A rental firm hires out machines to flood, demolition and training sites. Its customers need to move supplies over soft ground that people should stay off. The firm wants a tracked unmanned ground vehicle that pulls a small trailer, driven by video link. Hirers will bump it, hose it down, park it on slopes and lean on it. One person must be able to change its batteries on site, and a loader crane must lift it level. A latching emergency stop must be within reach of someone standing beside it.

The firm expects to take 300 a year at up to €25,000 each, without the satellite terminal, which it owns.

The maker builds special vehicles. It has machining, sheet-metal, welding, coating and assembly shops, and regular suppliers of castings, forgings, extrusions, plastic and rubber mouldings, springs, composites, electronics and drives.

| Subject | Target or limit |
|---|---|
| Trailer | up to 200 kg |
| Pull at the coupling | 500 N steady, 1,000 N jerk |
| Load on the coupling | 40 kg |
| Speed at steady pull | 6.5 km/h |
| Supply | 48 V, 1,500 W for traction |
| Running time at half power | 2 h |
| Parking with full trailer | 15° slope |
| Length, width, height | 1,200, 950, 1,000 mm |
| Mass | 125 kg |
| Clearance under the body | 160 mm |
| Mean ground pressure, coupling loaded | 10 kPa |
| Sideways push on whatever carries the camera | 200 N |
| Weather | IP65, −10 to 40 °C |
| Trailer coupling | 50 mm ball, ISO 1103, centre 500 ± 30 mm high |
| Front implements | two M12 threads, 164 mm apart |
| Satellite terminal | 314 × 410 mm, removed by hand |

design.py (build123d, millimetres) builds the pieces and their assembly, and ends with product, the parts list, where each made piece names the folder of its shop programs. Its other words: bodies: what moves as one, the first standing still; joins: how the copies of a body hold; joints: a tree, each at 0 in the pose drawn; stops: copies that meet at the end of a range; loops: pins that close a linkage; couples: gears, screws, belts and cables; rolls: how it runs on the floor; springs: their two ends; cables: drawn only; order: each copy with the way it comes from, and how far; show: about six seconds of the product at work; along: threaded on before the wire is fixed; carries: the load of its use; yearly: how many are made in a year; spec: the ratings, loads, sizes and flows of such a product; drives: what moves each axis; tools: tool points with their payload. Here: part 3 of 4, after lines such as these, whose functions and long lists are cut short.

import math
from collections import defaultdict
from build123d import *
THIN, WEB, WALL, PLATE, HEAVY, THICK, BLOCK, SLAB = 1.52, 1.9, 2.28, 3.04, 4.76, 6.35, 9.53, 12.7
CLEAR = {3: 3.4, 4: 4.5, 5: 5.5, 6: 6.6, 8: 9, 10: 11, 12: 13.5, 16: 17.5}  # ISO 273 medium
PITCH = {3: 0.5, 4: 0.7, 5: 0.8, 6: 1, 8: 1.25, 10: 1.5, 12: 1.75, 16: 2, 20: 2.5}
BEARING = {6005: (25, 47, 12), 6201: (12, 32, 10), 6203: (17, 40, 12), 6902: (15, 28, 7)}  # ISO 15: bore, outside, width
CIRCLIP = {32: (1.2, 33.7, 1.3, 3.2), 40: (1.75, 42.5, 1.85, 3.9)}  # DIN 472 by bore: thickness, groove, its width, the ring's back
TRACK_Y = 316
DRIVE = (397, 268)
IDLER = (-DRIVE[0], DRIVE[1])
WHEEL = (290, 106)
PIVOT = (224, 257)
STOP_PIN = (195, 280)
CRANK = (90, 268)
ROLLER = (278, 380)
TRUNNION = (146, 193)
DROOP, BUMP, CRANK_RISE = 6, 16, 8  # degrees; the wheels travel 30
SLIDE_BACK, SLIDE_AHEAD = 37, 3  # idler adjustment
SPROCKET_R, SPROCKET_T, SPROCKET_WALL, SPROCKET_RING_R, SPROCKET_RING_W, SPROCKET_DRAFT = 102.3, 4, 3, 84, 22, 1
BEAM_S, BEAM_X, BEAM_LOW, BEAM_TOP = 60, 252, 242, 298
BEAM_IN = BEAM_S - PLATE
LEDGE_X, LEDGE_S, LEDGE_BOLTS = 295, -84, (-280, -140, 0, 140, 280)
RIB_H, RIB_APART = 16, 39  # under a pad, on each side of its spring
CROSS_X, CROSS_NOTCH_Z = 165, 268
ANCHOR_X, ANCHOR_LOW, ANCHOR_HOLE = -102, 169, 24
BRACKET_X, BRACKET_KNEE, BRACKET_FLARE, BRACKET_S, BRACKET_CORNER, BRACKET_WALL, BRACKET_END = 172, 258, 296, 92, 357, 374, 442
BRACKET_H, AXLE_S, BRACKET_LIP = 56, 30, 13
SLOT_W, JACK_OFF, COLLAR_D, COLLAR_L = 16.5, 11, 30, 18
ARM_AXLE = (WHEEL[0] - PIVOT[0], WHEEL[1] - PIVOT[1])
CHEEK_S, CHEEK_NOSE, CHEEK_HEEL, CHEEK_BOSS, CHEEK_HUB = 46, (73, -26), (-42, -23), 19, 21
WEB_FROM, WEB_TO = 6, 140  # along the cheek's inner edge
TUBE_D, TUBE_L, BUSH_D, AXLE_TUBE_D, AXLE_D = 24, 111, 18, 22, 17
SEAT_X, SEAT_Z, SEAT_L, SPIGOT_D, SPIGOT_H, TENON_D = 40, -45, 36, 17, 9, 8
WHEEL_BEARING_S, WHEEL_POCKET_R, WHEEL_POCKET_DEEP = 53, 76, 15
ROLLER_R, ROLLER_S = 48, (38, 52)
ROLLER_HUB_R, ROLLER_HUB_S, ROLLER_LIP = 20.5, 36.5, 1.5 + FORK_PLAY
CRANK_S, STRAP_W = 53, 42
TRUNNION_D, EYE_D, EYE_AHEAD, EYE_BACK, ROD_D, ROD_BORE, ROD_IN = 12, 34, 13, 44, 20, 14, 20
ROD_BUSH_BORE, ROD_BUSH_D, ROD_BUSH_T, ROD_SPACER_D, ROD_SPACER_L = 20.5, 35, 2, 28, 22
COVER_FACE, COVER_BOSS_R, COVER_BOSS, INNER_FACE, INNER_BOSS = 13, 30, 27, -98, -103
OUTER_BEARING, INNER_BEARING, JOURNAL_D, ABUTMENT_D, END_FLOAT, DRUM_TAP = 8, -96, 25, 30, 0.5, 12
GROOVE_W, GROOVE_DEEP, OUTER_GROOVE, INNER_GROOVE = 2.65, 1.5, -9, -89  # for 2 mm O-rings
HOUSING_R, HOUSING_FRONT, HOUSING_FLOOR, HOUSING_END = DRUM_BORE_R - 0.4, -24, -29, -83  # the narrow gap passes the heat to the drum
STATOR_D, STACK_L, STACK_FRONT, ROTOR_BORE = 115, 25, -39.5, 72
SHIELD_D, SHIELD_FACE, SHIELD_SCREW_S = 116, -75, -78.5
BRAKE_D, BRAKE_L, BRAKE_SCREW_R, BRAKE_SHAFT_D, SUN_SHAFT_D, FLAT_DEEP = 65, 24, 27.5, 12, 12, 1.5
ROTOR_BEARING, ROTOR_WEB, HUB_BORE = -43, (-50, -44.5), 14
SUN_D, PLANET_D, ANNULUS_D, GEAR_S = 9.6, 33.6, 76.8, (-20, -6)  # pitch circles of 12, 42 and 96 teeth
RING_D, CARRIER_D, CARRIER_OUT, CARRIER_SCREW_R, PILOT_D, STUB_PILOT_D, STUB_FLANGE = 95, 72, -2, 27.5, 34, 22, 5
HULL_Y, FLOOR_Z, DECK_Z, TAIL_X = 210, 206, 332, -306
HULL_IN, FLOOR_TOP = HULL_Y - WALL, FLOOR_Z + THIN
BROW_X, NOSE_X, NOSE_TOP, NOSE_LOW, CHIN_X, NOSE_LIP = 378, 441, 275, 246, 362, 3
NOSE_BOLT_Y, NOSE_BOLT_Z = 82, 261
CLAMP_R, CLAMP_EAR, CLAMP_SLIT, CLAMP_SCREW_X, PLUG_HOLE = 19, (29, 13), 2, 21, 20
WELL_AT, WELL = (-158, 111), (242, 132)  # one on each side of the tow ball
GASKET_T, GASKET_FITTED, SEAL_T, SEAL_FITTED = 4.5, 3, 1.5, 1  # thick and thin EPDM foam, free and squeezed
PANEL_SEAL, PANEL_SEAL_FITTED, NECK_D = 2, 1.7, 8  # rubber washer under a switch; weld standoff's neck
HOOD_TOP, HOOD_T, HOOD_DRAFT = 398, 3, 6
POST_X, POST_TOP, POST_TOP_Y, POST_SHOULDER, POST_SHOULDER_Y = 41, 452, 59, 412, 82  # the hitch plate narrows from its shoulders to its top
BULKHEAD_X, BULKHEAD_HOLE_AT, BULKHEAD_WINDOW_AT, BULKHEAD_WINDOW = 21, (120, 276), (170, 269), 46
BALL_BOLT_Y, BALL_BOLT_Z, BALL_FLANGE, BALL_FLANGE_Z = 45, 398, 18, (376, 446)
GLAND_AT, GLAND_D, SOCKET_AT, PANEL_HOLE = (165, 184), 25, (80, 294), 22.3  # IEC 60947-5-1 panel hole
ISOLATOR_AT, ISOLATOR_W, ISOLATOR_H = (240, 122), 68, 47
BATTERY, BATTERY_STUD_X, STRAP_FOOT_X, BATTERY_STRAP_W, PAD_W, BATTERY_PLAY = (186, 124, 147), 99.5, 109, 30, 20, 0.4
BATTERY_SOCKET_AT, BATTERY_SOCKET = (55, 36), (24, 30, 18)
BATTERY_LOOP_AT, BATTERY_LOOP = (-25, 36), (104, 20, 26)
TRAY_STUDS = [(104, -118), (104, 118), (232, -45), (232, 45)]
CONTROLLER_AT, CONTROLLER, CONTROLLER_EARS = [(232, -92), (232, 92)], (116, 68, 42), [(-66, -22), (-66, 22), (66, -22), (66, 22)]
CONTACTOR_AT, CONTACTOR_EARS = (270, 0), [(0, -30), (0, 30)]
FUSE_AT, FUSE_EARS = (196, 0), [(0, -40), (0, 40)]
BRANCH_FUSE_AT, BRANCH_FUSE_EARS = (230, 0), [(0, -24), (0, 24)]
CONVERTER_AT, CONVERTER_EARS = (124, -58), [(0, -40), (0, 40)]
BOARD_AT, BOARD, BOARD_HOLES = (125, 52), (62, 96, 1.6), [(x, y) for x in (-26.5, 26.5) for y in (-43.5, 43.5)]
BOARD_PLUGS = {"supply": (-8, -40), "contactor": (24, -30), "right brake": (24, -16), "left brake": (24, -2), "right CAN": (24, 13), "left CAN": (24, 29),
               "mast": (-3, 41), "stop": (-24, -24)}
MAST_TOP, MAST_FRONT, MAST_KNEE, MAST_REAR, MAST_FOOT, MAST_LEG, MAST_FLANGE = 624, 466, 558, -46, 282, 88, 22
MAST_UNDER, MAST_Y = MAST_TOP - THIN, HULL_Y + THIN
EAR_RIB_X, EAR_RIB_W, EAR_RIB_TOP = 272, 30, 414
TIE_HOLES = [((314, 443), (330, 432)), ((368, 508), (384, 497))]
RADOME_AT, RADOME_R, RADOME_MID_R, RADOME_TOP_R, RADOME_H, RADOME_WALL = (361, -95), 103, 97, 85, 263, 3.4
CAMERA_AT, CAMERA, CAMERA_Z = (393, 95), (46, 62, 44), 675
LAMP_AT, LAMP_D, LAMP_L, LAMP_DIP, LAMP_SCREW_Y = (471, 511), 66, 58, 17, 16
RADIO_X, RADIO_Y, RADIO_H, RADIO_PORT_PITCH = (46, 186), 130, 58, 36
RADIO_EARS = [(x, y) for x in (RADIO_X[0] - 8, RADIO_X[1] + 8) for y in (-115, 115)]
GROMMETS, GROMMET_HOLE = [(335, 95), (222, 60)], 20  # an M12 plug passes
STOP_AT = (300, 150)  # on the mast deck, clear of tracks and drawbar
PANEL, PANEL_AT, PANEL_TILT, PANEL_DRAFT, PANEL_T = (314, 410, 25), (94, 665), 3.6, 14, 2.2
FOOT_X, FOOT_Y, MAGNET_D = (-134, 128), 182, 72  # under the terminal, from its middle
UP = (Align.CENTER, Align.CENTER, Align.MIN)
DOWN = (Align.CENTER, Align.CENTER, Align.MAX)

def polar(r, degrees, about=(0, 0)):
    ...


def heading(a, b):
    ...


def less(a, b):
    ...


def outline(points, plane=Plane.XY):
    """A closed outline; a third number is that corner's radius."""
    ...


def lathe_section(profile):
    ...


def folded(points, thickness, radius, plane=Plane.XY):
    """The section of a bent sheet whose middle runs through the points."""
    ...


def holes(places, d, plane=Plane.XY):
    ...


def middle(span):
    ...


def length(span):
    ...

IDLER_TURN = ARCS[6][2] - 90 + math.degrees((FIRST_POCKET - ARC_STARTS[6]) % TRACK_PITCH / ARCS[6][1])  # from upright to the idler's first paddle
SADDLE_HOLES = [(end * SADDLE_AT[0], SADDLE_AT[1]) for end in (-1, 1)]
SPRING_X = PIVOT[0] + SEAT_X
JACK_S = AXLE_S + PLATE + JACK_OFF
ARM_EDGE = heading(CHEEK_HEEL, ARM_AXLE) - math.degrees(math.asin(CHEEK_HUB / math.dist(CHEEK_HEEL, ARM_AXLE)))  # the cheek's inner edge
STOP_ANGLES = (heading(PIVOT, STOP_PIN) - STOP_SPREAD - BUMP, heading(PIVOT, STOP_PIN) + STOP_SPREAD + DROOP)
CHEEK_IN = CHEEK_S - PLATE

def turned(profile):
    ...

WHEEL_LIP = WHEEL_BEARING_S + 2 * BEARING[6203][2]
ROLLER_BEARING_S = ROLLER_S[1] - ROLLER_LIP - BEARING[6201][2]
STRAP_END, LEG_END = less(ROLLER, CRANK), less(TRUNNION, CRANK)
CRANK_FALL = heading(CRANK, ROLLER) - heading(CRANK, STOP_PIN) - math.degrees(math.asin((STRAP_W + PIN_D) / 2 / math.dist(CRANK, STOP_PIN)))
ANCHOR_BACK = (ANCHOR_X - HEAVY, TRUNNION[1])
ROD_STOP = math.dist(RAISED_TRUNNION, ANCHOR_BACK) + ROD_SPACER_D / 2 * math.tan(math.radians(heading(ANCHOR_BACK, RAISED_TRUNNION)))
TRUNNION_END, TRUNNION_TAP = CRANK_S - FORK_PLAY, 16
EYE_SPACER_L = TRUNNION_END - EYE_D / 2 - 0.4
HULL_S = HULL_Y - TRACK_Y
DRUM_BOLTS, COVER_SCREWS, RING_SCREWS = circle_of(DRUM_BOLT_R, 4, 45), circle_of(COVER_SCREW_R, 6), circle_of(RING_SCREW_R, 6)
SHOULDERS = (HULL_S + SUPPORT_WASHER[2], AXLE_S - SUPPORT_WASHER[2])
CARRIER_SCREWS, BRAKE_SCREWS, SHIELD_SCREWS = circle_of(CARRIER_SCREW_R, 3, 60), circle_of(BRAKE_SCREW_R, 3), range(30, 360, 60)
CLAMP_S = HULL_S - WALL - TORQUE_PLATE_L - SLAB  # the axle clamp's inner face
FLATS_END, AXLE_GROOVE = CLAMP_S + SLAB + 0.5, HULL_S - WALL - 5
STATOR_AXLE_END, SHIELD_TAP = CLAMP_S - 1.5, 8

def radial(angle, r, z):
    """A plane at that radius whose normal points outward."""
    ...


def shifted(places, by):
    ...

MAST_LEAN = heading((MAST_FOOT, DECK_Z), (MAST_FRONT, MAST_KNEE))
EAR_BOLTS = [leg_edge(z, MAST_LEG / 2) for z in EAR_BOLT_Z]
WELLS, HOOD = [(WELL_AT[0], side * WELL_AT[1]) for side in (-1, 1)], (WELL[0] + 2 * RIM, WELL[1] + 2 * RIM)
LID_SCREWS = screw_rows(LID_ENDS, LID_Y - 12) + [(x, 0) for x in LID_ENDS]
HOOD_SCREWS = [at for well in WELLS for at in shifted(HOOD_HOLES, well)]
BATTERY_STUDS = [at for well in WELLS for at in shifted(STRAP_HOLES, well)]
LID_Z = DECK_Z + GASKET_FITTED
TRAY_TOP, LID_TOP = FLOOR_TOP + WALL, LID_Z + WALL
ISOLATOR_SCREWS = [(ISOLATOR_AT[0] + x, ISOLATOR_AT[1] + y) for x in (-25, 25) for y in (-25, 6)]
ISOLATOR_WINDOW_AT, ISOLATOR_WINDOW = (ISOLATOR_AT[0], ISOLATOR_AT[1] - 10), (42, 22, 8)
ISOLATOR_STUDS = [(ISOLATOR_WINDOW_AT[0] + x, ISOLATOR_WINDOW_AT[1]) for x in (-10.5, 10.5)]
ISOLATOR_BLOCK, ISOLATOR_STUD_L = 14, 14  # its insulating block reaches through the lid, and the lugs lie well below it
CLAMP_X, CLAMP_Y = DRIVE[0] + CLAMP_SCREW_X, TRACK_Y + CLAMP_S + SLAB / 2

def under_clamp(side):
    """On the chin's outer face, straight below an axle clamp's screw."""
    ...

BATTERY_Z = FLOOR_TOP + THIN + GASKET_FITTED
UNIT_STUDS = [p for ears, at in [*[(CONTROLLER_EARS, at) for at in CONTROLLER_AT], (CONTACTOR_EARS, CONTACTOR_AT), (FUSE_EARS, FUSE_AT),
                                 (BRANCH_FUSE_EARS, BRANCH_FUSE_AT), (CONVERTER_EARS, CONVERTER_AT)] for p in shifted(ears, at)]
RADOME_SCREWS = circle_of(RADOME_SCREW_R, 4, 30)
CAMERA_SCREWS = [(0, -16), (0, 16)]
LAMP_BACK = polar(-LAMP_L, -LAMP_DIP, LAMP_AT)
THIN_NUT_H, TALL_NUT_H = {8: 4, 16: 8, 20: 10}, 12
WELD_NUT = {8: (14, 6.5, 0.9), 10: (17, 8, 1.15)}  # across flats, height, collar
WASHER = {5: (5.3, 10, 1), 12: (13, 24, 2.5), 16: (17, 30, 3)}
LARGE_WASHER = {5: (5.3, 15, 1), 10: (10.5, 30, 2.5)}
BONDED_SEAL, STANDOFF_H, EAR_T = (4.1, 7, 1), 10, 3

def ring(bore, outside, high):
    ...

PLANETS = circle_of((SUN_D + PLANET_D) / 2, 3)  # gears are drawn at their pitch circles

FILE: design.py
def make_battery():
    with BuildPart() as pack:
        Box(*BATTERY, align=UP)
        fillet(pack.edges(), 4)
        with Locations(*[(way * BATTERY_SOCKET_AT[0], way * BATTERY_SOCKET_AT[1], BATTERY[2]) for way in (-1, 1)]):  # keyed sockets: charger behind, load ahead
            Box(*BATTERY_SOCKET, align=UP)
        long, wide, high = BATTERY_LOOP
        for way in (-1, 1):  # webbing loops to lift it by
            x, top = way * BATTERY_LOOP_AT[0], BATTERY[2]
            arch = [(x - long / 2, top - 2), (x - long / 2 + 10, top + high), (x + long / 2 - 10, top + high), (x + long / 2, top - 2)]
            extrude(folded(arch, 1.5, 15, Plane.XZ.offset(-way * BATTERY_LOOP_AT[1])), amount=wide / 2, both=True)
    return pack.part


def eared_unit(size, ears):
    """A cased unit on a base plate with a hole in each ear."""
    reach = [max(size[k] / 2, max(abs(p[k]) for p in ears) + 7) for k in (0, 1)]
    with BuildPart() as unit:
        Box(*size, align=UP)
        fillet(unit.edges().filter_by(Axis.Z), 4)
        with BuildSketch():
            RectangleRounded(2 * reach[0], 2 * reach[1], 3)
        extrude(amount=EAR_T)
        extrude(holes(ears, CLEAR[5]), amount=EAR_T, mode=Mode.SUBTRACT)
    return unit.part


CONTACTOR, FUSE, BRANCH_FUSE, CONVERTER = (40, 42, 52), (28, 62, 22), (20, 34, 16), (56, 62, 28)


def make_motor_controller():
    with BuildPart() as controller:
        add(eared_unit(CONTROLLER, CONTROLLER_EARS))
        with Locations((0, 0, CONTROLLER[2])):
            with GridLocations(0, 8, 1, 7):  # cooling ribs
                Box(56, 4, 10, mode=Mode.SUBTRACT)
            with GridLocations(88, 0, 2, 1):  # rows of keyed sockets: supply and signals behind, motor ahead
                Box(16, 52, 8, align=UP)
    return controller.part


def with_studs(size, ears, apart):
    with BuildPart() as unit:
        add(eared_unit(size, ears))
        with Locations((0, -apart / 2, size[2]), (0, apart / 2, size[2])):
            Cylinder(4, 10, align=UP)
    return unit.part


def make_contactor():
    return with_studs(CONTACTOR, CONTACTOR_EARS, 22)


def make_fuse_holder():
    return with_studs(FUSE, FUSE_EARS, 40)


def make_branch_fuse():
    return with_studs(BRANCH_FUSE, BRANCH_FUSE_EARS, 20)


def make_converter():
    with BuildPart() as converter:
        add(eared_unit(CONVERTER, CONVERTER_EARS))
        with Locations((0, 0, CONVERTER[2])), GridLocations(0, 36, 1, 2):  # keyed sockets for 48 V and 12 V
            Box(24, 12, 10, align=UP)
    return converter.part


def make_isolator():
    with BuildPart() as case:
        Box(ISOLATOR_W, ISOLATOR_W, ISOLATOR_H, align=UP)
        chamfer(case.edges().filter_by(Axis.Z), 3)
        revolve(lathe_section([(0.72 * ISOLATOR_W, ISOLATOR_H - 22), (0.72 * ISOLATOR_W, ISOLATOR_H), (0.52 * ISOLATOR_W, ISOLATOR_H)]), Axis.Z,
                mode=Mode.SUBTRACT)
        with Locations((0, 0, ISOLATOR_H)):
            Cylinder(28, 4, align=UP)
            Cylinder(6.05, 24, mode=Mode.SUBTRACT)
        with Locations((0, 0, ISOLATOR_H - 12)):  # holds the knob's collar
            Cylinder(8.05, 3.1, align=UP, mode=Mode.SUBTRACT)
        with BuildSketch(), Locations(less(ISOLATOR_WINDOW_AT, ISOLATOR_AT)):
            RectangleRounded(ISOLATOR_WINDOW[0] - 1, ISOLATOR_WINDOW[1] - 1, ISOLATOR_WINDOW[2])
        extrude(amount=-ISOLATOR_BLOCK)
        with Locations((*less(ISOLATOR_WINDOW_AT, ISOLATOR_AT), -ISOLATOR_BLOCK)):  # barrier between the lugs
            Box(2, ISOLATOR_WINDOW[1] - 1, ISOLATOR_STUD_L, align=DOWN)
        extrude(holes(shifted(ISOLATOR_STUDS, less((0, 0), ISOLATOR_AT)), 8), amount=-ISOLATOR_BLOCK - ISOLATOR_STUD_L)
        extrude(holes(shifted(ISOLATOR_SCREWS, less((0, 0), ISOLATOR_AT)), 4), amount=10, mode=Mode.SUBTRACT)
    return case.part


def make_isolator_knob():
    with BuildPart() as knob:
        revolve(lathe_section([(0, -15.9), (8, -15.9), (8, -13), (6, -13), (6, 0), (26, 0), (26, 8, 2), (0, 8)]), Axis.Z)
        with BuildSketch(Plane.XY.offset(8)):
            RectangleRounded(16, 40, 5)
        extrude(amount=19)
        fillet(knob.faces().sort_by(Axis.Z)[-1].edges(), 2)
    return knob.part


def make_stop_body():
    with BuildPart() as body:
        revolve(lathe_section([(0, -13), (11, -13), (11, 0), (14.75, 0), (14.75, 11, 1), (9.15, 11), (9.15, 5), (0, 5)]), Axis.Z)
    return body.part


def make_stop_head():
    with BuildPart() as head:
        revolve(outline([(0, 10), (9, 10), (9, 20), (20, 20, 1.5), (20, 39, 9.5), (0, 39)], Plane.XZ), Axis.Z)
    return head.part


def make_stop_contacts():
    with BuildPart() as contacts:
        with Locations((0, 0, -13)):
            Box(29.5, 29.5, 6, align=DOWN)
            with Locations((0, 0, -6)):
                Box(20, 38, 28, align=DOWN)
    return contacts.part


def make_charge_socket():
    with BuildPart() as socket:
        revolve(lathe_section([(0, -20), (11, -20, 0.7), (11, 0), (15, 0), (15, 3), (13, 3), (13, 14, 1), (9, 14), (9, 4), (0, 4)]), Axis.Z)
        with Locations((9, 0, 4)):  # key
            Box(3, 3, 9, align=UP)
    return socket.part


def make_socket_cap():
    return turned([(13, 4), (15.5, 4), (15.5, 16.5, 1), (0, 16.5), (0, 14), (13, 14)])


def make_radio():
    with BuildPart() as radio:
        add(eared_unit((length(RADIO_X), 2 * RADIO_Y, RADIO_H), shifted(RADIO_EARS, (-middle(RADIO_X), 0))))
        with Locations(Plane.YZ.offset(length(RADIO_X) / 2)), Locations((0, RADIO_H - 20)), GridLocations(RADIO_PORT_PITCH, 0, 6, 1):  # M12 sockets
            Cylinder(7, 10, align=UP)
    return radio.part


def make_antenna():
    return turned([(0, -18), (8, -18, 0.7), (8, 0), (30, 0), (30, 12, 4), (16, 12), (14, 235, 5), (0, 235)])


def make_camera():
    deep, wide, high = CAMERA
    front = Plane.YZ.offset(deep / 2)
    with BuildPart() as camera:
        Box(deep, wide, high)
        fillet(camera.edges().filter_by(Axis.X), 5)
        with BuildSketch(front):  # the window lies behind a bezel
            RectangleRounded(wide - 8, high - 8, 3)
        extrude(amount=-3, mode=Mode.SUBTRACT)
        with Locations(front.offset(-3)):
            add(ring(24, 30, 2))
            Cone(8, 5, 2.5, align=UP)
        with Locations((5, 0, high / 2)):  # sun visor
            Box(deep + 10, wide - 2, 2.5, align=UP)
        for side in (-1, 1):
            extrude(holes([(0, 0)], 4, Plane.XZ.offset(side * wide / 2)), amount=-side * 8, mode=Mode.SUBTRACT)
    return camera.part


def make_lamp():
    with BuildPart() as lamp:
        revolve(lathe_section([(0, 0), (LAMP_D / 2 - 2, 0, 2), (LAMP_D / 2 - 2, LAMP_L - 10), (LAMP_D / 2, LAMP_L - 10), (LAMP_D / 2, LAMP_L, 1),
                               (LAMP_D / 2 - 5, LAMP_L), (LAMP_D / 2 - 5, LAMP_L - 3), (0, LAMP_L - 3)]), Axis.Z)
        extrude(holes([(-LAMP_SCREW_Y, 0), (LAMP_SCREW_Y, 0)], 5), amount=10, mode=Mode.SUBTRACT)
    return lamp.part


def make_lamp_lens():
    with BuildPart() as lens:
        with Locations((0, 0, LAMP_L - 3)):
            Cylinder(LAMP_D / 2 - 5, 2, align=UP)
        with Locations((0, 0, LAMP_L - 1)), PolarLocations(15, 4, 45):  # one optic to each emitter
            Cone(10, 7, 1.2, align=UP)
    return lens.part


TERMINAL_FEET = [(x, side * FOOT_Y) for x in FOOT_X for side in (-1, 1)]
TERMINAL_UNDER, TERMINAL_BELLY = 2, 25


def make_terminal():
    long, wide, high = PANEL
    with BuildPart() as terminal:
        with BuildSketch(Plane.XY.offset(TERMINAL_UNDER)):
            RectangleRounded(long - 20, wide - 20, 14)
        extrude(amount=high - PANEL_T - TERMINAL_UNDER)
        with BuildSketch(Plane.XY.offset(TERMINAL_UNDER)):  # the electronics bulge beneath
            Rectangle(long - 30, wide - 80)
        with BuildSketch(Plane.XY.offset(TERMINAL_UNDER - TERMINAL_BELLY)):
            with Locations((25, 0)):
                Rectangle(110, 150)
        loft()
        extrude(holes(TERMINAL_FEET, 6, Plane.XY.offset(TERMINAL_UNDER)), amount=11, mode=Mode.SUBTRACT)
    return terminal.part


PANEL_PLACE = Pos(PANEL_AT[0], 0, PANEL_AT[1]) * Rot(0, -PANEL_TILT, 0)
FOOT_TOPS = [(PANEL_PLACE * Pos(x, 0, TERMINAL_UNDER)).position for x in FOOT_X]


def make_magnet_foot(which):
    """A rubber-coated pot magnet with a swivel stud; the front ones have a longer neck."""
    high, swivel = FOOT_TOPS[which].Z - MAST_TOP, 22
    with BuildPart() as foot:
        revolve(lathe_section([(0, 0), (24, 0), (28, 5), (MAGNET_D / 2, 5, 1), (MAGNET_D / 2, 13, 1.5), (5, 14), (4, swivel), (0, swivel)]), Axis.Z)
        with Locations(Pos(0, 0, high) * Rot(0, -PANEL_TILT, 0)):
            Cylinder(10, high - swivel - 1, align=DOWN)
            Cylinder(5, high - swivel + 2, align=DOWN)
            Cylinder(3, 9, align=UP)
    return foot.part


# ---------------------------------------------------------------- where each copy lies, and how it gets there

PLACES, BODIES = defaultdict(list), defaultdict(list, hull=[])
JOINS, JOINTS, STOPS, LOOPS, COUPLES, SPRINGS, DRIVES = ([] for _ in range(7))
SIDES, ENDS = {"right": -1, "left": 1}, {"front": 1, "rear": -1}
HERE, FLIP, STAND = Location(), Rot(180, 0, 0), Rot(-90, 0, 0)
ABOVE, BELOW, AHEAD, BEHIND = (0, 0, 1), (0, 0, -1), (1, 0, 0), (-1, 0, 0)


def listed(vector):
    return [round(c, 4) for c in vector]


def axis_of(place, way=1):
    return listed(Plane(place).z_dir * way)


def lift(z):
    return Pos(0, 0, z)


def pattern(place, points, z=0, turn=HERE):
    return [place * Pos(x, y, z) * turn for x, y in points]


def outward(side, at, s=0):
    """On a track module's axis at (x, z), with Z pointing outward."""
    return Plane((at[0], side * (TRACK_Y + s), at[1]), x_dir=AHEAD, z_dir=(0, side, 0)).location


def upright(side, at=(0, 0), s=0, thick=0, end=1):
    """For a plate that is drawn in (x, z) and lies from s to s + thick; end -1 turns it to face the rear."""
    return Plane((end * at[0], side * (TRACK_Y + s + thick / 2) + end * thick / 2, at[1]), x_dir=(end, 0, 0), z_dir=(0, -end, 0)).location


def both_sides(place, z):
    return [place * lift(z), place * FLIP * lift(z)]


def hinge(name, place, on="hull", way=1, **more):
    JOINTS.append({"name": name, "type": "hinge", "on": on, "moves": name, "at": listed(place.position), "axis": axis_of(place, way), **more})


class Bench:
    """A sub-assembly, with the steps in which its copies go together."""

    def __init__(self, name, body="hull"):
        self.name, self.body, self.steps = name, body, []

    def copy(self, piece, place, body=None, **joins):
        PLACES[piece].append(place)
        name = f"{piece}-{len(PLACES[piece])}"
        BODIES[body or self.body].append(name)
        JOINS.extend([name, other, kind] for kind, others in joins.items() for other in ([others] if isinstance(others, str) else others))
        return name

    def step(self, copies, way=ABOVE, travel=100, **how):
        if self.steps and not how:
            how = {"from": listed(way), "travel": travel}
        self.steps.append({"put": copies, **how})

    def put(self, piece, place, way=1, travel=100, body=None, path=None, **joins):
        """Copies at one place or several. They come from a direction, or from the side that their own Z points to (1) or the opposite one (-1)."""
        places = place if isinstance(place, list) else [place]
        names = [self.copy(piece, one, body, **joins) for one in places]
        ways = defaultdict(list)
        for name, one in zip(names, places):
            ways[tuple(axis_of(one, way) if way in (1, -1) else way)].append(name)
        for direction, copies in ways.items():
            self.step(copies, direction, travel, **({"path": path} if path else {}))
        return names if isinstance(place, list) else names[0]

    def take(self, group, way=ABOVE, travel=200, **how):
        first = not self.steps
        self.steps.append({"group": group.name, "steps": group.steps})
        self.steps.append({"put": ["@" + group.name], **({} if first else how or {"from": listed(way), "travel": travel})})

    def bearing(self, number, place, way, inner_body, **seat):
        """A bearing whose outer ring is pressed or bonded into its seat; gives its inner ring."""
        rings = [self.copy(f"Bearing {number} inner ring", place, inner_body), self.copy(f"Bearing {number} outer ring", place, **seat)]
        self.step(rings, axis_of(place, way), 60)
        return rings[0]

    def lock(self, d, place, **how):
        """A washer and a lock nut on one threaded end or several."""
        ends = place if isinstance(place, list) else [place]
        self.put(f"Washer M{d}", ends, **how)
        self.put(f"Lock nut M{d}", [end * lift(WASHER[d][2]) for end in ends], **how)


# ---------------------------------------------------------------- hull weldment

JACK_LONG, JACK_SHORT, LUG_X = 65, 55, IDLER[0] + 28
JACK_TIP = IDLER[0] + COLLAR_D / 2


def along_x(x, y, z, way=1):
    return Plane((x, y, z), x_dir=(0, 1, 0), z_dir=(way, 0, 0)).location


def flank(side):
    return Rot(0, 0, 90 - 90 * side)


deck_bench = Bench("deck")
DECK = deck_bench.put("Hull deck", HERE)
NOSE_NUTS = [along_x(NOSE_X - THIN, side * NOSE_BOLT_Y, NOSE_BOLT_Z, -1) for side in (-1, 1)]
deck_bench.put("Closed weld nut M12", NOSE_NUTS, weld=DECK)
NECKS = {"Lid standoff": THIN + GASKET_FITTED, "Hood standoff": THIN + GASKET_FITTED + HOOD_T}
for piece, screws in zip(NECKS, (LID_SCREWS, HOOD_SCREWS)):
    deck_bench.put(piece, pattern(HERE, screws, DECK_Z - THIN, FLIP), travel=30, weld=DECK)

hull_bench = Bench("hull weldment")
FLOOR = hull_bench.put("Hull floor", HERE)
hull_bench.put("Weld stud M5", pattern(HERE, TRAY_STUDS, FLOOR_Z), -1, 40, weld=FLOOR)
hull_bench.put("Weld stud M6", pattern(HERE, BATTERY_STUDS, FLOOR_Z), -1, 40, weld=FLOOR)
POST = hull_bench.put("Hitch post", HERE, weld=FLOOR)
HULL_SIDE, AXLE_CLAMP, BULKHEADS, EAR_RIBS, GUARDS = {}, {}, [], [], []

for hand, side in SIDES.items():
    wall = Bench(f"{hand} hull side")
    HULL_SIDE[hand] = plate = wall.put("Hull side", upright(side, s=HULL_S - WALL, thick=WALL), weld=FLOOR)
    boss = wall.put("Torque plate", outward(side, DRIVE, CLAMP_S + SLAB), -1, weld=plate)
    AXLE_CLAMP[hand] = wall.put("Axle clamp", upright(side, DRIVE, CLAMP_S, SLAB), (0, -side, 0), weld=boss)
    EAR_RIBS.append(wall.put("Ear rib", Plane((EAR_RIB_X + side * WEB / 2, side * HULL_IN, 0), x_dir=(0, -side, 0), z_dir=(-side, 0, 0)).location, (0, -side, 0),
                             weld=[plate, FLOOR]))
    GUARDS.append(wall.put("Guard plate", upright(side, s=HULL_S - 2 * WALL, thick=WALL), (0, -side, 0), weld=plate))
    wall.put("Jack lug", Plane((LUG_X - BLOCK / 2 - side * BLOCK / 2, side * HULL_IN, IDLER[1]), x_dir=(0, 0, 1), z_dir=(side, 0, 0)).location, (0, -side, 0),
             weld=plate)
    saddles = wall.put("Saddle", [Pos(x, side * HULL_Y) * flank(side) for x, _ in SADDLE_HOLES], (0, side, 0), weld=plate)
    ledge = Bench(f"{hand} ledge")
    strip = ledge.put("Ledge", flank(side) * Pos(0, HULL_Y, BEAM_TOP - WALL), weld=[plate, *saddles])
    ledge.put("Weld nut M10", [Pos(x, side * (TRACK_Y + LEDGE_S), BEAM_TOP - WALL) * FLIP for x in LEDGE_BOLTS], weld=strip)
    wall.take(ledge)
    hull_bench.take(wall, (0, side, 0))
    BULKHEADS.append(hull_bench.put("Bulkhead", Plane((BULKHEAD_X - side * WEB / 2, 0, 0), x_dir=(0, side, 0), z_dir=(side, 0, 0)).location, ABOVE, 140,
                                    weld=[POST, FLOOR, plate]))
hull_bench.take(deck_bench, travel=260)
JOINS += [[DECK, other, "weld"] for other in (FLOOR, POST, *HULL_SIDE.values(), *BULKHEADS, *EAR_RIBS, *GUARDS)]

robot = Bench("robot")
robot.take(hull_bench)


# ---------------------------------------------------------------- track modules

def beam_weldment(hand, side):
    beam, y = Bench(f"{hand} beam"), side * TRACK_Y
    top = beam.put("Beam top", flank(side) * Pos(0, TRACK_Y, BEAM_TOP))
    beam.put("Spring spigot", pattern(HERE, [(-SPRING_X, y), (SPRING_X, y)], BEAM_TOP, FLIP), weld=top)
    inner = Bench(f"{hand} inner plate")
    plate = inner.put("Beam side", upright(side, s=-BEAM_S, thick=PLATE), weld=top)
    inner.put("Weld nut M10", [outward(side, hole, -BEAM_IN) for hole in SADDLE_HOLES], weld=plate)
    beam.take(inner, BELOW, 100)
    plates = [plate, beam.put("Beam side", upright(side, s=BEAM_IN, thick=PLATE), BELOW, weld=top)]
    beam.put("Cross plate", [along_x(end * CROSS_X - THIN / 2, y, 0) for end in (-1, 1)], BELOW, weld=[top, *plates])
    ribs = [along_x(end * SPRING_X + off * RIB_APART / 2 - WALL / 2, y, BEAM_TOP - RIB_H / 2) for end in (-1, 1) for off in (-1, 1)]
    beam.put("Pad rib", ribs, BELOW, weld=[top, *plates])
    return beam, beam.put("Spring anchor", along_x(ANCHOR_X - HEAVY, y, 0), BELOW, weld=plates)


def pivoted(bench, place, tube):
    """Two bushes and the pin, in a pivot tube."""
    bench.put("Flanged bush", both_sides(place, TUBE_L / 2), press=tube)
    bench.put("Pivot pin", place, travel=130, body="hull")


def rod_turn(crank):
    """How far the spring rod turns on its trunnion at that angle of the crank."""
    return round(heading(ANCHOR_BACK, polar(math.hypot(*LEG_END), heading(CRANK, TRUNNION) + crank, CRANK)) - crank, 2)


def tensioner(hand, side, module, anchor):
    name, rod_body, place = f"{hand} tensioner", f"{hand} spring rod", upright(side, CRANK)
    hinge(name, place, range=[-round(CRANK_FALL, 2), CRANK_RISE])
    crank = Bench(name, name)
    tube = crank.put("Pivot tube", place)
    plates = [crank.put("Crank", place * lift(z), way, weld=tube) for z, way in ((CRANK_S, 1), (-CRANK_S - PLATE, -1))]
    pivoted(crank, place, tube)
    module.take(crank, travel=220)
    module.put("Flange bolt M10x20", outward(side, CRANK, -BEAM_S) * FLIP)
    module.put("Large washer M10", outward(side, CRANK, BEAM_S))
    module.put("Flange bolt M10x20", outward(side, CRANK, BEAM_S + LARGE_WASHER[10][2]))

    across, along = upright(side, TRUNNION), Plane((TRUNNION[0], side * TRACK_Y, TRUNNION[1]), x_dir=(0, 0, 1), z_dir=BEHIND).location
    module.put("Rod bush", along_x(ANCHOR_X, side * TRACK_Y, TRUNNION[1]), travel=30)
    rod = Bench(rod_body, rod_body)
    rod.put("Rod eye", along)
    rod.put("Guide rod", along)
    spring = rod.put("Track spring", along * lift(EYE_BACK), travel=260, body="hull")
    rod.put("Trunnion pin", across, body=name)
    rod.put("Eye spacer", both_sides(across, TRUNNION_END - EYE_SPACER_L / 2), body=name)
    module.take(rod, path=[[66, 0, 0], [0, 0, -120]])
    module.put("Cap screw M8x16", both_sides(across, CRANK_S + PLATE), body=name)
    spacer = module.put("Rod spacer", along * lift(ROD_STOP), travel=50, body=rod_body)
    for k in (0, 1):
        module.put("Thin nut M20", along * lift(ROD_STOP + ROD_SPACER_L + k * THIN_NUT_H[20]), travel=30, body=rod_body)
    hinge(rod_body, across, on=name, range=[rod_turn(CRANK_RISE), rod_turn(-CRANK_FALL)])
    seat = [ANCHOR_X + ROD_BUSH_T, side * TRACK_Y, TRUNNION[1]]
    LOOPS.append({"between": [rod_body, "hull"], "type": "slot", "at": [ANCHOR_X - HEAVY / 2, *seat[1:]], "axis": [0, 1, 0], "along": list(BEHIND)})
    SPRINGS.append({"copy": spring, "from": [rod_body, [TRUNNION[0] - EYE_BACK, *seat[1:]]], "to": ["hull", seat]})
    STOPS.append({"joint": name, "at": CRANK_RISE, "between": [spacer, anchor]})

    axle, rollers = outward(side, ROLLER), []
    stack = Bench(f"{hand} rollers", name)
    stack.put("Roller spacer", axle)
    for where, seat in (("outer", axle), ("inner", axle * FLIP)):
        roller = Bench(f"{hand} {where} roller", f"{hand} {where} roller")
        rollers.append((roller.body, roller.put("Upper roller", seat)))
        roller.bearing(6201, seat * lift(ROLLER_BEARING_S), -1, name, press=rollers[-1][1])
        roller.put("Circlip 32", seat * lift(ROLLER_BEARING_S - CIRCLIP[32][0] - 0.05), -1, 40, snap=rollers[-1][1])
        hinge(roller.body, axle, on=name, way=side)
        stack.take(roller, axis_of(seat), 40)
        stack.put("Washer M12", seat * lift(ROLLER_S[1] - ROLLER_LIP))
    module.take(stack)  # held together by a short mandrel, which the axle pushes out
    module.put("Roller axle", axle, travel=170, body=name)
    for seat in both_sides(axle, CRANK_S + PLATE):
        module.lock(12, seat, body=name)
    return plates[0], rollers


def road_wheel(name, arm, axle, seat, side):
    wheel = Bench(name, name)
    disc = wheel.put("Road wheel", seat)
    for k in (1, 0):
        wheel.bearing(6203, seat * lift(WHEEL_BEARING_S + k * BEARING[6203][2]), -1, arm, press=disc)
    wheel.put("Circlip 40", seat * lift(WHEEL_BEARING_S - CIRCLIP[40][0] - 0.05), -1, 40, snap=disc)
    hinge(name, axle, on=arm, way=side)
    return wheel, disc


def swing_arm(hand, side, where, end, module):
    name, place = f"{hand} {where} arm", upright(side, PIVOT, end=end)
    stop, pivot = ((end * x, z) for x, z in (STOP_PIN, PIVOT))
    hinge(name, place, range=[-DROOP, BUMP])
    buffer = Bench(f"{name} stop")
    pin = buffer.put("Pivot pin", outward(side, stop))
    sleeve = buffer.put("Stop sleeve", outward(side, stop), press=pin)  # stretched over it
    module.take(buffer, path=[[end * 6, 0, 0], [0, 0, -140]])
    module.put("Flange bolt M10x20", outward(side, stop, -BEAM_S) * FLIP)

    arm = Bench(name, name)
    cheek = arm.put("Arm cheek", place * lift(-CHEEK_S))
    way = axis_of(place)
    parts = [arm.put("Pivot tube", place, weld=cheek), arm.put("Axle tube", place * Pos(*ARM_AXLE), weld=cheek),
             arm.put("Arm web", place * Pos(*polar((WEB_FROM + WEB_TO) / 2, ARM_EDGE, CHEEK_HEEL)) * Rot(0, 0, ARM_EDGE) * STAND, way, weld=cheek),
             arm.put("Spring seat", place * Pos(SEAT_X, SEAT_Z - HEAVY) * STAND, way, weld=cheek)]
    seat = place * Pos(SEAT_X, SEAT_Z) * STAND
    arm.put("Spring spigot", seat, weld=parts[3])
    plates = arm.put("Stop plate", [place * Rot(0, 0, angle) * STAND * lift(-THICK / 2) for angle in STOP_ANGLES], way, weld=parts[0])
    arm.put("Arm cheek", place * lift(CHEEK_IN), weld=parts)
    pivoted(arm, place, parts[0])
    spring = arm.put("Arm spring", seat, body="hull")
    SPRINGS.append({"copy": spring, "from": [name, listed(seat.position)], "to": ["hull", [end * SPRING_X, side * TRACK_Y, BEAM_TOP]]})
    STOPS.extend({"joint": name, "at": at, "between": [plate, sleeve]} for at, plate in zip((BUMP, -DROOP), plates))

    arm.put("Wheel axle", outward(side, (end * WHEEL[0], WHEEL[1])), travel=170)
    module.take(arm, BELOW)
    module.put("Flange bolt M10x20", outward(side, pivot, -BEAM_S) * FLIP)
    return pin


def road_wheels(hand, side, where, end):
    arm, axle, wheels = f"{hand} {where} arm", outward(side, (end * WHEEL[0], WHEEL[1])), []
    for which, seat in (("outer", axle), ("inner", axle * FLIP)):
        wheel, disc = road_wheel(f"{hand} {where} {which} wheel", arm, axle, seat, side)
        robot.take(wheel, axis_of(seat), 60)
        robot.lock(12, seat * lift(WHEEL_LIP), travel=40, body=arm)
        wheels.append((wheel.body, disc))
    return wheels


# ---------------------------------------------------------------- drums

def sealed_cover(piece, name, place, way, bearing_at, seal_at, axle_body):
    """A drum cover with its bearing and shaft seal; way is the side on which it closes the drum."""
    cover = Bench(f"{name} {piece.lower()}", name)
    disc = cover.put(piece, place)
    cover.bearing(6005, place * lift(bearing_at), -way, axle_body, press=disc)
    cover.put("Shaft seal", place * lift(seal_at) * (FLIP if way > 0 else HERE), -1, 40, press=disc)
    return cover


def close_drum(bench, name, place, outer_cover, axle_body):
    """The shell, sprocket and covers go over the axle that lies on the bench."""
    bench.put("Drum shell", place, travel=200, body=name)
    cover = sealed_cover(outer_cover, name, place, 1, OUTER_BEARING, COVER_BOSS, axle_body)
    wheel = Bench(f"{name} sprocket", name)
    disc = wheel.put("Sprocket", place * Rot(0, 0, 90))
    wheel.put("Compression limiter M8", pattern(place, DRUM_BOLTS, -SPROCKET_T / 2), travel=50, press=disc)
    cover.take(wheel, axis_of(place, -1), 100)  # before the O-ring, which its keyholes would cut
    cover.put("O-ring 100x2", place * lift(OUTER_GROOVE), -1, 40)
    bench.take(cover, axis_of(place), 110)
    bench.put("Flange bolt M8x25", pattern(place, DRUM_BOLTS, COVER_FACE), body=name)
    cover = sealed_cover("Inner cover", name, place, -1, INNER_BEARING, INNER_BOSS, axle_body)
    cover.put("O-ring 122x2", place * lift(INNER_GROOVE), travel=40)
    bench.take(cover, axis_of(place, -1), 90)
    bench.put("Button screw M5x12", pattern(place, COVER_SCREWS, INNER_FACE, FLIP), body=name)
    return disc


def drum_motor(hand, side):
    name, rotor_body, place = f"{hand} drive", f"{hand} rotor", outward(side, DRIVE)
    out, inward = axis_of(place), axis_of(place, -1)
    hinge(name, place, way=side)
    hinge(rotor_body, place, way=side)
    stack_place = place * lift(STACK_FRONT) * Rot(0, 180, 0)

    rotor = Bench(rotor_body, rotor_body)
    shaft = rotor.put("Rotor shaft", place)
    hub = rotor.put("Rotor hub", place, -1, press=shaft)
    magnets = rotor.put("Magnet ring", stack_place, glue=hub)

    drive = Bench(name)
    housing = drive.put("Motor housing", place)
    sleeve = Bench(f"{hand} bearing sleeve")
    seat = sleeve.put("Bearing sleeve", place)
    for k in (1, 0):
        JOINS.append([sleeve.bearing(6902, place * lift(ROTOR_BEARING + k * BEARING[6902][2]), -1, rotor_body, glue=seat), shaft, "glue"])
    drive.take(sleeve, inward, 100)
    stator = [drive.copy("Stator stack", stack_place, glue=housing), drive.copy("Stator windings", stack_place)]
    stator.append(drive.copy("Hall board", stack_place, glue=stator[1]))
    drive.step(stator, inward)
    drive.take(rotor, inward, 100)

    # The sun is pressed on while the shaft's other end can still be backed up
    sun, ring_gear = drive.copy("Sun gear", place, rotor_body, press=shaft), drive.copy("Ring gear", place, name)
    planets = [drive.copy("Planet gear", at, f"{hand} planet {k}") for k, at in enumerate(pattern(place, PLANETS), 1)]
    drive.step([drive.copy("Planet carrier", place), sun, ring_gear, *planets], out, 40)
    for k, at in enumerate(pattern(place, PLANETS, middle(GEAR_S)), 1):
        hinge(f"{hand} planet {k}", at, way=side)
        COUPLES.append({"follows": f"{hand} planet {k}", "drive": name, "ratio": ANNULUS_D / PLANET_D, "between": [planets[k - 1], ring_gear], "unit": True})
    # The rotor drives: its sun turns all three planets, and they turn the drum
    COUPLES.append({"follows": rotor_body, "drive": f"{hand} planet 1", "ratio": -PLANET_D / SUN_D, "between": [sun, planets[0]], "unit": True})
    drive.put("Stub axle", place, travel=40)
    drive.put("Countersunk screw M6x40", pattern(place, CARRIER_SCREWS, STUB_FLANGE))

    shield = Bench(f"{hand} stator axle")
    shield.put("Stator axle", place, clamp=AXLE_CLAMP[hand])
    face = place * lift(SHIELD_FACE)
    shield.step([shield.copy("Brake body", face), shield.copy("Brake disc", face, rotor_body)], out, 40)
    shield.put("Cap screw M3x25", pattern(face, BRAKE_SCREWS, BRAKE_L - 3))
    drive.take(shield, inward, 60)
    drive.put("Countersunk screw M3x10", [place * radial(a, HOUSING_R, SHIELD_SCREW_S).location for a in SHIELD_SCREWS], travel=30)

    sprocket = close_drum(drive, name, place, "Drive cover", "hull")
    drive.put("Bonded seal M4", pattern(place, RING_SCREWS, COVER_FACE), body=name)
    drive.put("Cap screw M4x25", pattern(place, RING_SCREWS, COVER_FACE + BONDED_SEAL[2]), body=name)
    drive.put("O-ring 22x2", place * lift(AXLE_GROOVE), -1, 40)
    drive.put("Support washer", place * lift(SHOULDERS[1]), travel=40)
    DRIVES.append({"joint": name, "by": [stator[0], magnets], "rated": 33, "peak": 80, "speed": 975, "brake": True})

    robot.take(drive, out, 300)
    robot.put("Cap screw M8x25", Pos(CLAMP_X, side * CLAMP_Y, DRIVE[1] - CLAMP_EAR[1]) * FLIP, travel=60)
    robot.put("Blanking plug", under_clamp(side).location, travel=30, snap=FLOOR)
    return sprocket


def bracket(hand, side, where, end):
    place = Plane((0, side * TRACK_Y, DRIVE[1]), x_dir=(end, 0, 0), z_dir=(0, 0, end * side)).location
    bench = Bench(f"{hand} {where} bracket")
    piece = "bracket strap" if end > 0 else "idler strap"
    strap = bench.put(piece.capitalize() if end == side else f"Mirrored {piece}", place)
    for z, way in ((BRACKET_H / 2, 1), (-BRACKET_H / 2 - WALL, -1)):
        bench.put("Bracket flange", place * lift(z), way, weld=strap)
    if end < 0:
        bench.put("Weld nut M8", along_x(-BRACKET_WALL + PLATE / 2, side * (TRACK_Y + JACK_S), IDLER[1]), travel=30, weld=strap)
    robot.take(bench, (0, side, 0), 120)
    robot.put("Flange bolt M10x20", [outward(side, (end * x, z), BEAM_S + PLATE) for x, z in (PIVOT, STOP_PIN)])


def idler(hand, side):
    name, slide = f"{hand} idler", f"{hand} idler axle"
    place = outward(side, IDLER)
    drum = Bench(name, slide)
    drum.put("Idler axle", place)
    sprocket = close_drum(drum, name, place * Rot(0, 0, -side * IDLER_TURN), "Idler cover", slide)
    drum.put("Support washer", [place * lift(SHOULDERS[0]) * FLIP, place * lift(SHOULDERS[1])], travel=60)
    robot.take(drum, (0, side, 0), 320)
    bracket(hand, side, "rear", -1)

    jacks, turns = {}, 360 / PITCH[8]
    # The outer jam nut is a tall one: it stands out from under the bracket's flanges, where a flat spanner takes it
    for where, seat, long, jam_nut, nut_x, room in (
            ("outer", place * lift(AXLE_S + PLATE), JACK_LONG, "Tall nut M8", -BRACKET_WALL + PLATE / 2 + WELD_NUT[8][1], 7),
            ("inner", place * lift(HULL_S - WALL) * FLIP, JACK_SHORT, "Thin nut M8", LUG_X, 0.4)):
        jack, y = f"{hand} {where} jack screw", (seat * lift(JACK_OFF)).position.Y
        collar = robot.put("Axle collar", seat, body=slide)
        robot.lock(16, seat * lift(COLLAR_L), body=slide)
        screw = Bench(jack)
        screw.put(f"Jack screw M8x{long}", along_x(JACK_TIP + long, y, IDLER[1]), body=jack)
        screw.put(jam_nut, along_x(nut_x, y, IDLER[1]), -1, 40)
        robot.take(screw, path=[[nut_x - JACK_TIP + room, 0, 0], [0, 0, 140]])
        JOINTS.append({"name": jack, "type": "screw", "on": "hull", "moves": jack, "at": [nut_x, y, IDLER[1]], "axis": list(BEHIND), "pitch": PITCH[8],
                       "range": [-SLIDE_AHEAD * turns, (SLIDE_BACK - 0.1) * turns], "after": {slide: SLIDE_BACK}})
        jacks[jack] = -SLIDE_AHEAD * turns
    # Both collars are clamped by their nuts, and the jack screws take the track's pull; one pair is named
    JOINTS.append({"name": slide, "type": "slide", "on": "hull", "moves": slide, "at": listed(place.position), "axis": list(BEHIND),
                   "range": [-SLIDE_AHEAD, SLIDE_BACK], "after": jacks, "holds_by": [collar, HULL_SIDE[hand]]})
    STOPS.extend({"joint": slide, "at": at, "between": [f"Idler axle-{len(PLACES['Idler axle'])}", HULL_SIDE[hand]]} for at in (-SLIDE_AHEAD, SLIDE_BACK))
    hinge(name, place, on=slide, way=side)
    return sprocket


ROLLING = []
for hand, side in SIDES.items():
    module = Bench(f"{hand} module")
    beam, anchor = beam_weldment(hand, side)
    module.take(beam)
    crank, riders = tensioner(hand, side, module, anchor)
    for where, end in ENDS.items():
        pin = swing_arm(hand, side, where, end, module)
        if end > 0:
            STOPS.append({"joint": f"{hand} tensioner", "at": -round(CRANK_FALL, 2), "between": [crank, pin]})
    robot.take(module, (0, side, 0))
    robot.put("Flange bolt M10x20", [Pos(x, side * (TRACK_Y + LEDGE_S), BEAM_TOP + PLATE) for x in LEDGE_BOLTS], travel=30)
    for hole in SADDLE_HOLES:  # a ring spanner reaches these from below, between the saddle's legs
        robot.put("Flange bolt M10x20", outward(side, hole, -BEAM_S - PLATE) * FLIP, path=[[0, -side * 24, 0], [0, 0, -160]])
    sprocket = drum_motor(hand, side)
    bracket(hand, side, "front", 1)
    robot.lock(16, outward(side, DRIVE, AXLE_S + PLATE))
    riders.append((f"{hand} idler", idler(hand, side)))
    track = robot.copy("Track", upright(side))
    # The track is endless: it is slid on from the side before the road wheels, with the spring drawn back; its lugs pass between the paddles
    robot.step([track], in_place="wound")
    for where, end in ENDS.items():
        wheels = road_wheels(hand, side, where, end)
        riders += wheels
        ROLLING += map(list, wheels)
    # Only the sprockets mesh with the track's lugs; wheels and rollers just roll on it
    COUPLES += [{"follows": body, "drive": f"{hand} drive", "between": [rider, sprocket], "belt": track} for body, rider in riders]


# ---------------------------------------------------------------- electrics and hitch

robot.put("Hexagon bolt M12x16", [place * lift(-THIN) * FLIP for place in NOSE_NUTS])

BULKHEAD_HOLES = {side: (BULKHEAD_X + WEB / 2, side * BULKHEAD_HOLE_AT[0], BULKHEAD_HOLE_AT[1]) for side in (-1, 1)}
for (side, hole), bulkhead in zip(BULKHEAD_HOLES.items(), BULKHEADS):
    robot.put("Grommet 30", along_x(*hole), path=[[100, 0, 0], [0, -side * 40, 0], [0, 0, 120]], snap=bulkhead)
for well in pattern(HERE, WELLS, FLOOR_TOP):
    cradle = robot.put("Battery tray", well, travel=160)
    robot.put("Battery pad", well * lift(THIN), travel=160, glue=cradle)
robot.put("Battery post", pattern(HERE, BATTERY_STUDS, FLOOR_TOP + THIN), travel=160)

SOCKET_PLACE = along_x(TAIL_X - PANEL_SEAL_FITTED, *SOCKET_AT, -1)
robot.put("Sealing washer", SOCKET_PLACE * lift(-PANEL_SEAL_FITTED), travel=40)
for piece in ("Charging socket", "Socket cap"):
    robot.put(piece, SOCKET_PLACE, travel=40)
robot.put("Panel nut M22", SOCKET_PLACE * lift(-PANEL_SEAL_FITTED - THIN) * FLIP, path=[[100, 0, 0], [0, 0, 120]])

GLAND_PLACE = Pos(*GLAND_AT, DECK_Z)
robot.put("Cable gland", GLAND_PLACE)
robot.put("Gland nut", GLAND_PLACE * lift(-THIN) * FLIP, path=[[0, 0, -20], [0, -100, 0], [0, 0, 120]])

tray = Bench("electrics")
plate = tray.put("Electrics tray", lift(FLOOR_TOP))
tray.put("Stud M5x16", pattern(HERE, UNIT_STUDS, FLOOR_TOP), -1, press=plate)  # studs and standoffs are clinched in
tray.put("Standoff M3x10", pattern(Pos(*BOARD_AT), BOARD_HOLES, FLOOR_TOP), -1, press=plate)
BOARD_PLACE = Pos(*BOARD_AT, FLOOR_TOP + STANDOFF_H)
tray.put("Vehicle board", BOARD_PLACE)
tray.put("Cap screw M3x8", pattern(BOARD_PLACE, BOARD_HOLES, BOARD[2]))
for unit, places in (("Motor controller", CONTROLLER_AT), ("Contactor", [CONTACTOR_AT]), ("Fuse holder", [FUSE_AT]), ("Branch fuse", [BRANCH_FUSE_AT]),
                     ("Converter", [CONVERTER_AT])):
    tray.put(unit, pattern(HERE, places, TRAY_TOP))
tray.put("Lock nut M5", pattern(HERE, UNIT_STUDS, TRAY_TOP + EAR_T))
robot.take(tray)
robot.lock(5, pattern(HERE, TRAY_STUDS, TRAY_TOP), travel=160)

lid = Bench("lid")
ISOLATOR_PLACE = Pos(*ISOLATOR_AT, LID_TOP + SEAL_FITTED)
lid.put("Lid", lift(LID_Z))
lid.put("Isolator gasket", lift(LID_TOP))
lid.put("Washer M5", pattern(HERE, ISOLATOR_SCREWS, LID_TOP))
isolator, knob = lid.copy("Isolator", ISOLATOR_PLACE), lid.copy("Isolator knob", ISOLATOR_PLACE * lift(ISOLATOR_H + 4), "isolator knob")
lid.step([isolator, knob])
lid.put("Cap screw M4x12", pattern(HERE, ISOLATOR_SCREWS, LID_Z, FLIP))
hinge("isolator knob", ISOLATOR_PLACE * lift(ISOLATOR_H), range=[0, 90], holds_by=[knob, isolator])
robot.put("Lid gasket", lift(DECK_Z))

TOW_BALL = robot.put("Tow ball", HERE)
for side in (-1, 1):
    robot.put("Hexagon bolt M16x50", along_x(POST_X, side * BALL_BOLT_Y, BALL_BOLT_Z))
    robot.lock(16, along_x(POST_X - HEAVY - BALL_FLANGE, side * BALL_BOLT_Y, BALL_BOLT_Z, -1))


# ---------------------------------------------------------------- mast

mast = Bench("mast")
MAST_DECK = mast.put("Mast deck", HERE)
mast.put("Clinch nut M5", pattern(Pos(*CAMERA_AT), CAMERA_SCREWS, MAST_UNDER, FLIP), press=MAST_DECK)  # nuts and studs are clinched in
mast.put("Stud M5x16", pattern(HERE, RADIO_EARS, MAST_TOP, FLIP), -1, press=MAST_DECK)
mast.put("Lamp bracket", HERE, BELOW, weld=MAST_DECK)
for hand, side in SIDES.items():
    gusset = mast.put("Mast gusset", upright(side, s=HULL_S - THIN, thick=THIN), (0, side, 0), weld=MAST_DECK)
    knee = mast.put("Mast knee", Pos(MAST_FRONT - THIN, side * HULL_Y, MAST_KNEE + 2) * Rot(0, 0, 135 + 45 * side), BELOW, weld=MAST_DECK)
    leg = mast.put(f"{hand.title()} mast leg", upright(side, s=HULL_S + THIN), (0, side, 0), weld=[MAST_DECK, gusset, knee])
    mast.put("Weld nut M8", [outward(side, at, HULL_S + THIN) for at in EAR_BOLTS], weld=leg)
for place in pattern(HERE, GROMMETS, MAST_TOP):
    mast.put("Grommet 20", place, snap=MAST_DECK)

STOP_PLACE = Pos(*STOP_AT, MAST_TOP + PANEL_SEAL_FITTED)
mast.put("Sealing washer", STOP_PLACE * lift(-PANEL_SEAL_FITTED), travel=40)
stop_body, stop_head = mast.copy("Stop button body", STOP_PLACE), mast.copy("Stop button head", STOP_PLACE, "stop button")
mast.step([stop_body, stop_head], ABOVE, 40)
mast.put("Panel nut M22", STOP_PLACE * lift(-PANEL_SEAL_FITTED - THIN) * FLIP, travel=40)
mast.put("Stop button contacts", STOP_PLACE, -1, 40)
JOINTS.append({"name": "stop button", "type": "slide", "on": "hull", "moves": "stop button", "at": listed(STOP_PLACE.position), "axis": list(BELOW),
               "range": [0, 5], "holds_by": [stop_head, stop_body]})
STOPS.append({"joint": "stop button", "at": 5, "between": [stop_head, stop_body]})

RADOME_PLACE = Pos(*RADOME_AT, MAST_TOP)
mast.put("Antenna", RADOME_PLACE)
mast.put("Thin nut M16", RADOME_PLACE * lift(-THIN) * FLIP)
mast.put("Radome gasket", RADOME_PLACE, travel=260)
mast.put("Washer M5", pattern(RADOME_PLACE, RADOME_SCREWS))
radome = Bench("radome")
shell = radome.put("Radome", RADOME_PLACE * lift(SEAL_FITTED))
radome.put("Radome ring", RADOME_PLACE * lift(SEAL_FITTED), -1, glue=shell)
mast.take(radome, travel=260)
mast.put("Button screw M5x10", pattern(RADOME_PLACE, RADOME_SCREWS, -THIN, FLIP), travel=40)

CAMERA_PLACE = Pos(*CAMERA_AT, CAMERA_Z)
mast.put("Camera bracket", Pos(*CAMERA_AT, MAST_TOP))
mast.put("Button screw M5x8", pattern(Pos(*CAMERA_AT), CAMERA_SCREWS, MAST_TOP + WALL))
mast.put("Camera", CAMERA_PLACE)
mast.put("Button screw M4x8", both_sides(CAMERA_PLACE * STAND, CAMERA[1] / 2 + WALL), travel=20)

LAMP_PLACE = along_x(LAMP_BACK[0], 0, LAMP_BACK[1]) * Rot(LAMP_DIP, 0, 0)
mast.step([mast.copy("Lamp", LAMP_PLACE), mast.copy("Lamp lens", LAMP_PLACE)], axis_of(LAMP_PLACE))
mast.put("Button screw M5x12", pattern(LAMP_PLACE, [(-LAMP_SCREW_Y, 0), (LAMP_SCREW_Y, 0)], -PLATE, FLIP), travel=40)

RADIO_PLACE = Pos(middle(RADIO_X), 0, MAST_UNDER) * FLIP
mast.put("Radio", RADIO_PLACE)
mast.put("Lock nut M5", pattern(HERE, RADIO_EARS, MAST_UNDER - EAR_T, FLIP))
UP_THE_LEG = Vector(polar(1, MAST_LEAN)[0], 0, polar(1, MAST_LEAN)[1])
robot.take(mast, UP_THE_LEG)
for side in (-1, 1):
    robot.put("Hexagon bolt M8x12", [outward(side, at, HULL_S - WALL) * FLIP for at in EAR_BOLTS], path=[[0, -side * 50, 0], [300, 0, 0]])
robot.take(lid, path=[[0, 0, 36], [400, 0, 0]])  # after the mast's bolts, which the isolator would hide
robot.put("Button screw M5x10", pattern(HERE, LID_SCREWS, LID_TOP))
TIES = [Vector((a[0] + b[0]) / 2, HULL_Y, (a[1] + b[1]) / 2) for a, b in TIE_HOLES]
TIE_ACROSS = Vector(polar(1, heading(*TIE_HOLES[0]))[0], 0, polar(1, heading(*TIE_HOLES[0]))[1])
for at in TIES:
    robot.step([robot.copy("Cable tie", Plane(at, x_dir=TIE_ACROSS, z_dir=TIE_ACROSS.cross(Vector(0, -1, 0))).location, tie=leg)], in_place="threaded")

terminal = Bench("terminal")
dish = terminal.put("Satellite terminal", PANEL_PLACE)
terminal.put("Terminal cover", PANEL_PLACE, glue=dish)  # by double-sided tape
for piece, top in zip(("Rear magnet foot", "Front magnet foot"), FOOT_TOPS):
    terminal.put(piece, [Pos(top.X, side * FOOT_Y, MAST_TOP) for side in (-1, 1)], axis_of(PANEL_PLACE, -1), magnet=MAST_DECK)
robot.take(terminal, travel=280)


# ---------------------------------------------------------------- batteries: they lift out beside the tow ball, with nothing else taken off

STRAP_Z = BATTERY_Z + BATTERY[2]
for piece, z, rise in (("Hood gasket", DECK_Z, 50), ("Battery", BATTERY_Z, 170), ("Battery strap", STRAP_Z, 40)):
    robot.put(piece, pattern(HERE, WELLS, z), path=[[0, 0, rise], [-320, 0, 0]])
robot.put("Wing nut M6", pattern(HERE, BATTERY_STUDS, STRAP_Z + WEB, Rot(0, 0, 90)), travel=40)
robot.put("Battery hood", pattern(HERE, WELLS, LID_Z), path=[[0, 0, 56], [-320, 0, 0]])
robot.put("Washer screw M5x8", pattern(HERE, HOOD_SCREWS, LID_Z + HOOD_T))


# ---------------------------------------------------------------- harness

CABLES = []


def cable(d, colour, *points, ends):
    """A smooth run through the points; ends gives the directions in which it leaves and arrives."""
    spots = [Vector(p) for p in points]
    ways = [Vector(ends[0]), *[(b - a).normalized() + (c - b).normalized() for a, b, c in zip(spots, spots[1:], spots[2:])], Vector(ends[1])]
    CABLES.append({"d": d, "finish": f"{colour} rubber", "through": [["hull", listed(p), listed(w.normalized())] for p, w in zip(spots, ways)]})


def on_top(at, size, x=0, y=0, high=10):
    return at[0] + x, at[1] + y, TRAY_TOP + size[2] + high


def on_board(plug):
    return listed((BOARD_PLACE * Pos(*BOARD_PLUGS[plug], BOARD[2])).position)


def motor_leads(side, at):
    """Three phases, the sensor lead and the brake lead are potted in the axle's bore as the motor is built; their slim plugs pass the torque plate."""
    place = outward(side, DRIVE)
    spot = lambda x, across, s: (place * Pos(x, -side * across, s)).position
    in_axle = lambda *at: [spot(*at, s) for s in (STATOR_AXLE_END - 14, STATOR_AXLE_END, SHIELD_FACE - 22, SHIELD_FACE - 13)]
    for colour, d, across, in_bore, y in (("blue", 3.2, -5.4, (0.6, -3.7), -18), ("green", 3.2, -1.8, (-3.2, -1.9), -8), ("yellow", 3.2, 1.8, (-3.2, 1.9), 2),
                                          ("grey", 3, 5.4, (0.6, 3.7), 12)):
        cable(d, colour, on_top(at, CONTROLLER, 44, side * y, 8), (at[0] + 72, side * (abs(at[1]) + y), 286 + across), (362, side * (112 + y), 274 + across),
              *in_axle(*in_bore), spot(in_bore[0] - 11, across, SHIELD_FACE - 2.5), spot(-38, across, SHIELD_FACE - 2.5), spot(-47, across, SHIELD_FACE + 2.8),
              ends=(ABOVE, (-1, side * 1.2, 0)))
    plug = "left brake" if side > 0 else "right brake"
    x, y, z = on_board(plug)
    cable(2.5, "brown", (x, y, z), (x + 16, y, 278), (250, side * 52, 302), (376, side * 100, 289), *in_axle(3.8, 0), spot(10.5, 0, SHIELD_FACE),
          ends=(ABOVE, (1, side, 0)))

def on_pack(side, end, x=0, y=0, z=0):
    """From the mouth of a battery's front (1) or rear (-1) socket."""
    return (WELL_AT[0] + end * (BATTERY_SOCKET_AT[0] + BATTERY_SOCKET[0] / 2 + x), side * WELL_AT[1] + end * BATTERY_SOCKET_AT[1] + y,
            BATTERY_Z + BATTERY[2] + BATTERY_SOCKET[2] / 2 + z)


def through_bulkhead(side, y, z):
    x, at_y, at_z = BULKHEAD_HOLES[side]
    return [(x + along, at_y + y, at_z + z) for along in (-12, 12)]


OVER_THE_EDGE = [(0, 0), (18, 0), (37, -8), (45, -27), (45, -48)]


def down_the_well(side, y):
    return [on_pack(side, 1, x, y, z) for x, z in OVER_THE_EDGE]


def pack_lead(side):
    """Over the battery's edge, down its well and through the bulkhead."""
    between = (on_pack(side, 1)[1] + 2 * BULKHEAD_HOLES[side][1]) / 3
    return [*down_the_well(side, side * 4.5), (-22, between + side * 3, 284), *through_bulkhead(side, 0, 0)]


FUSE_IN, FUSE_OUT = (on_top(FUSE_AT, FUSE, y=y) for y in (-20, 20))
BRANCH_OUT, BRANCH_IN = (on_top(BRANCH_FUSE_AT, BRANCH_FUSE, y=y) for y in (-10, 10))
SWITCH_IN, SWITCH_OUT = ((x, y, ISOLATOR_PLACE.position.Z - ISOLATOR_BLOCK - ISOLATOR_STUD_L + 4) for x, y in ISOLATOR_STUDS)
CONTACTOR_OUT, CONTACTOR_IN = (on_top(CONTACTOR_AT, CONTACTOR, y=y) for y in (-11, 11))
cable(7, "red", *pack_lead(-1), (84, -98, 288), (150, -44, 286), FUSE_IN, ends=(AHEAD, (0.6, 0.2, -1)))
cable(7, "red", *down_the_well(-1, 4.5), (-42, -44, 278), (-34, 36, 268), (-42, 116, 278), *reversed(down_the_well(1, -4.5)), ends=(AHEAD, BEHIND))
cable(7, "black", *pack_lead(1), (84, 112, 288), (150, 90, 294), on_top(CONTROLLER_AT[1], CONTROLLER, -44, -6, 8), ends=(AHEAD, (0.3, 0, -1)))
cable(7, "red", FUSE_OUT, (184, 12, 286), (124, 14, 314), (76, 68, 318), (112, 116, 318), (180, 116, 316), SWITCH_IN, ends=(ABOVE, AHEAD))
cable(7, "red", SWITCH_OUT, (298, 92, 318), (312, 20, 318), (296, -52, 318), (254, -66, 318), (228, -30, 316), (246, 6, 302), CONTACTOR_IN,
      ends=(AHEAD, (0.4, 0, -1)))
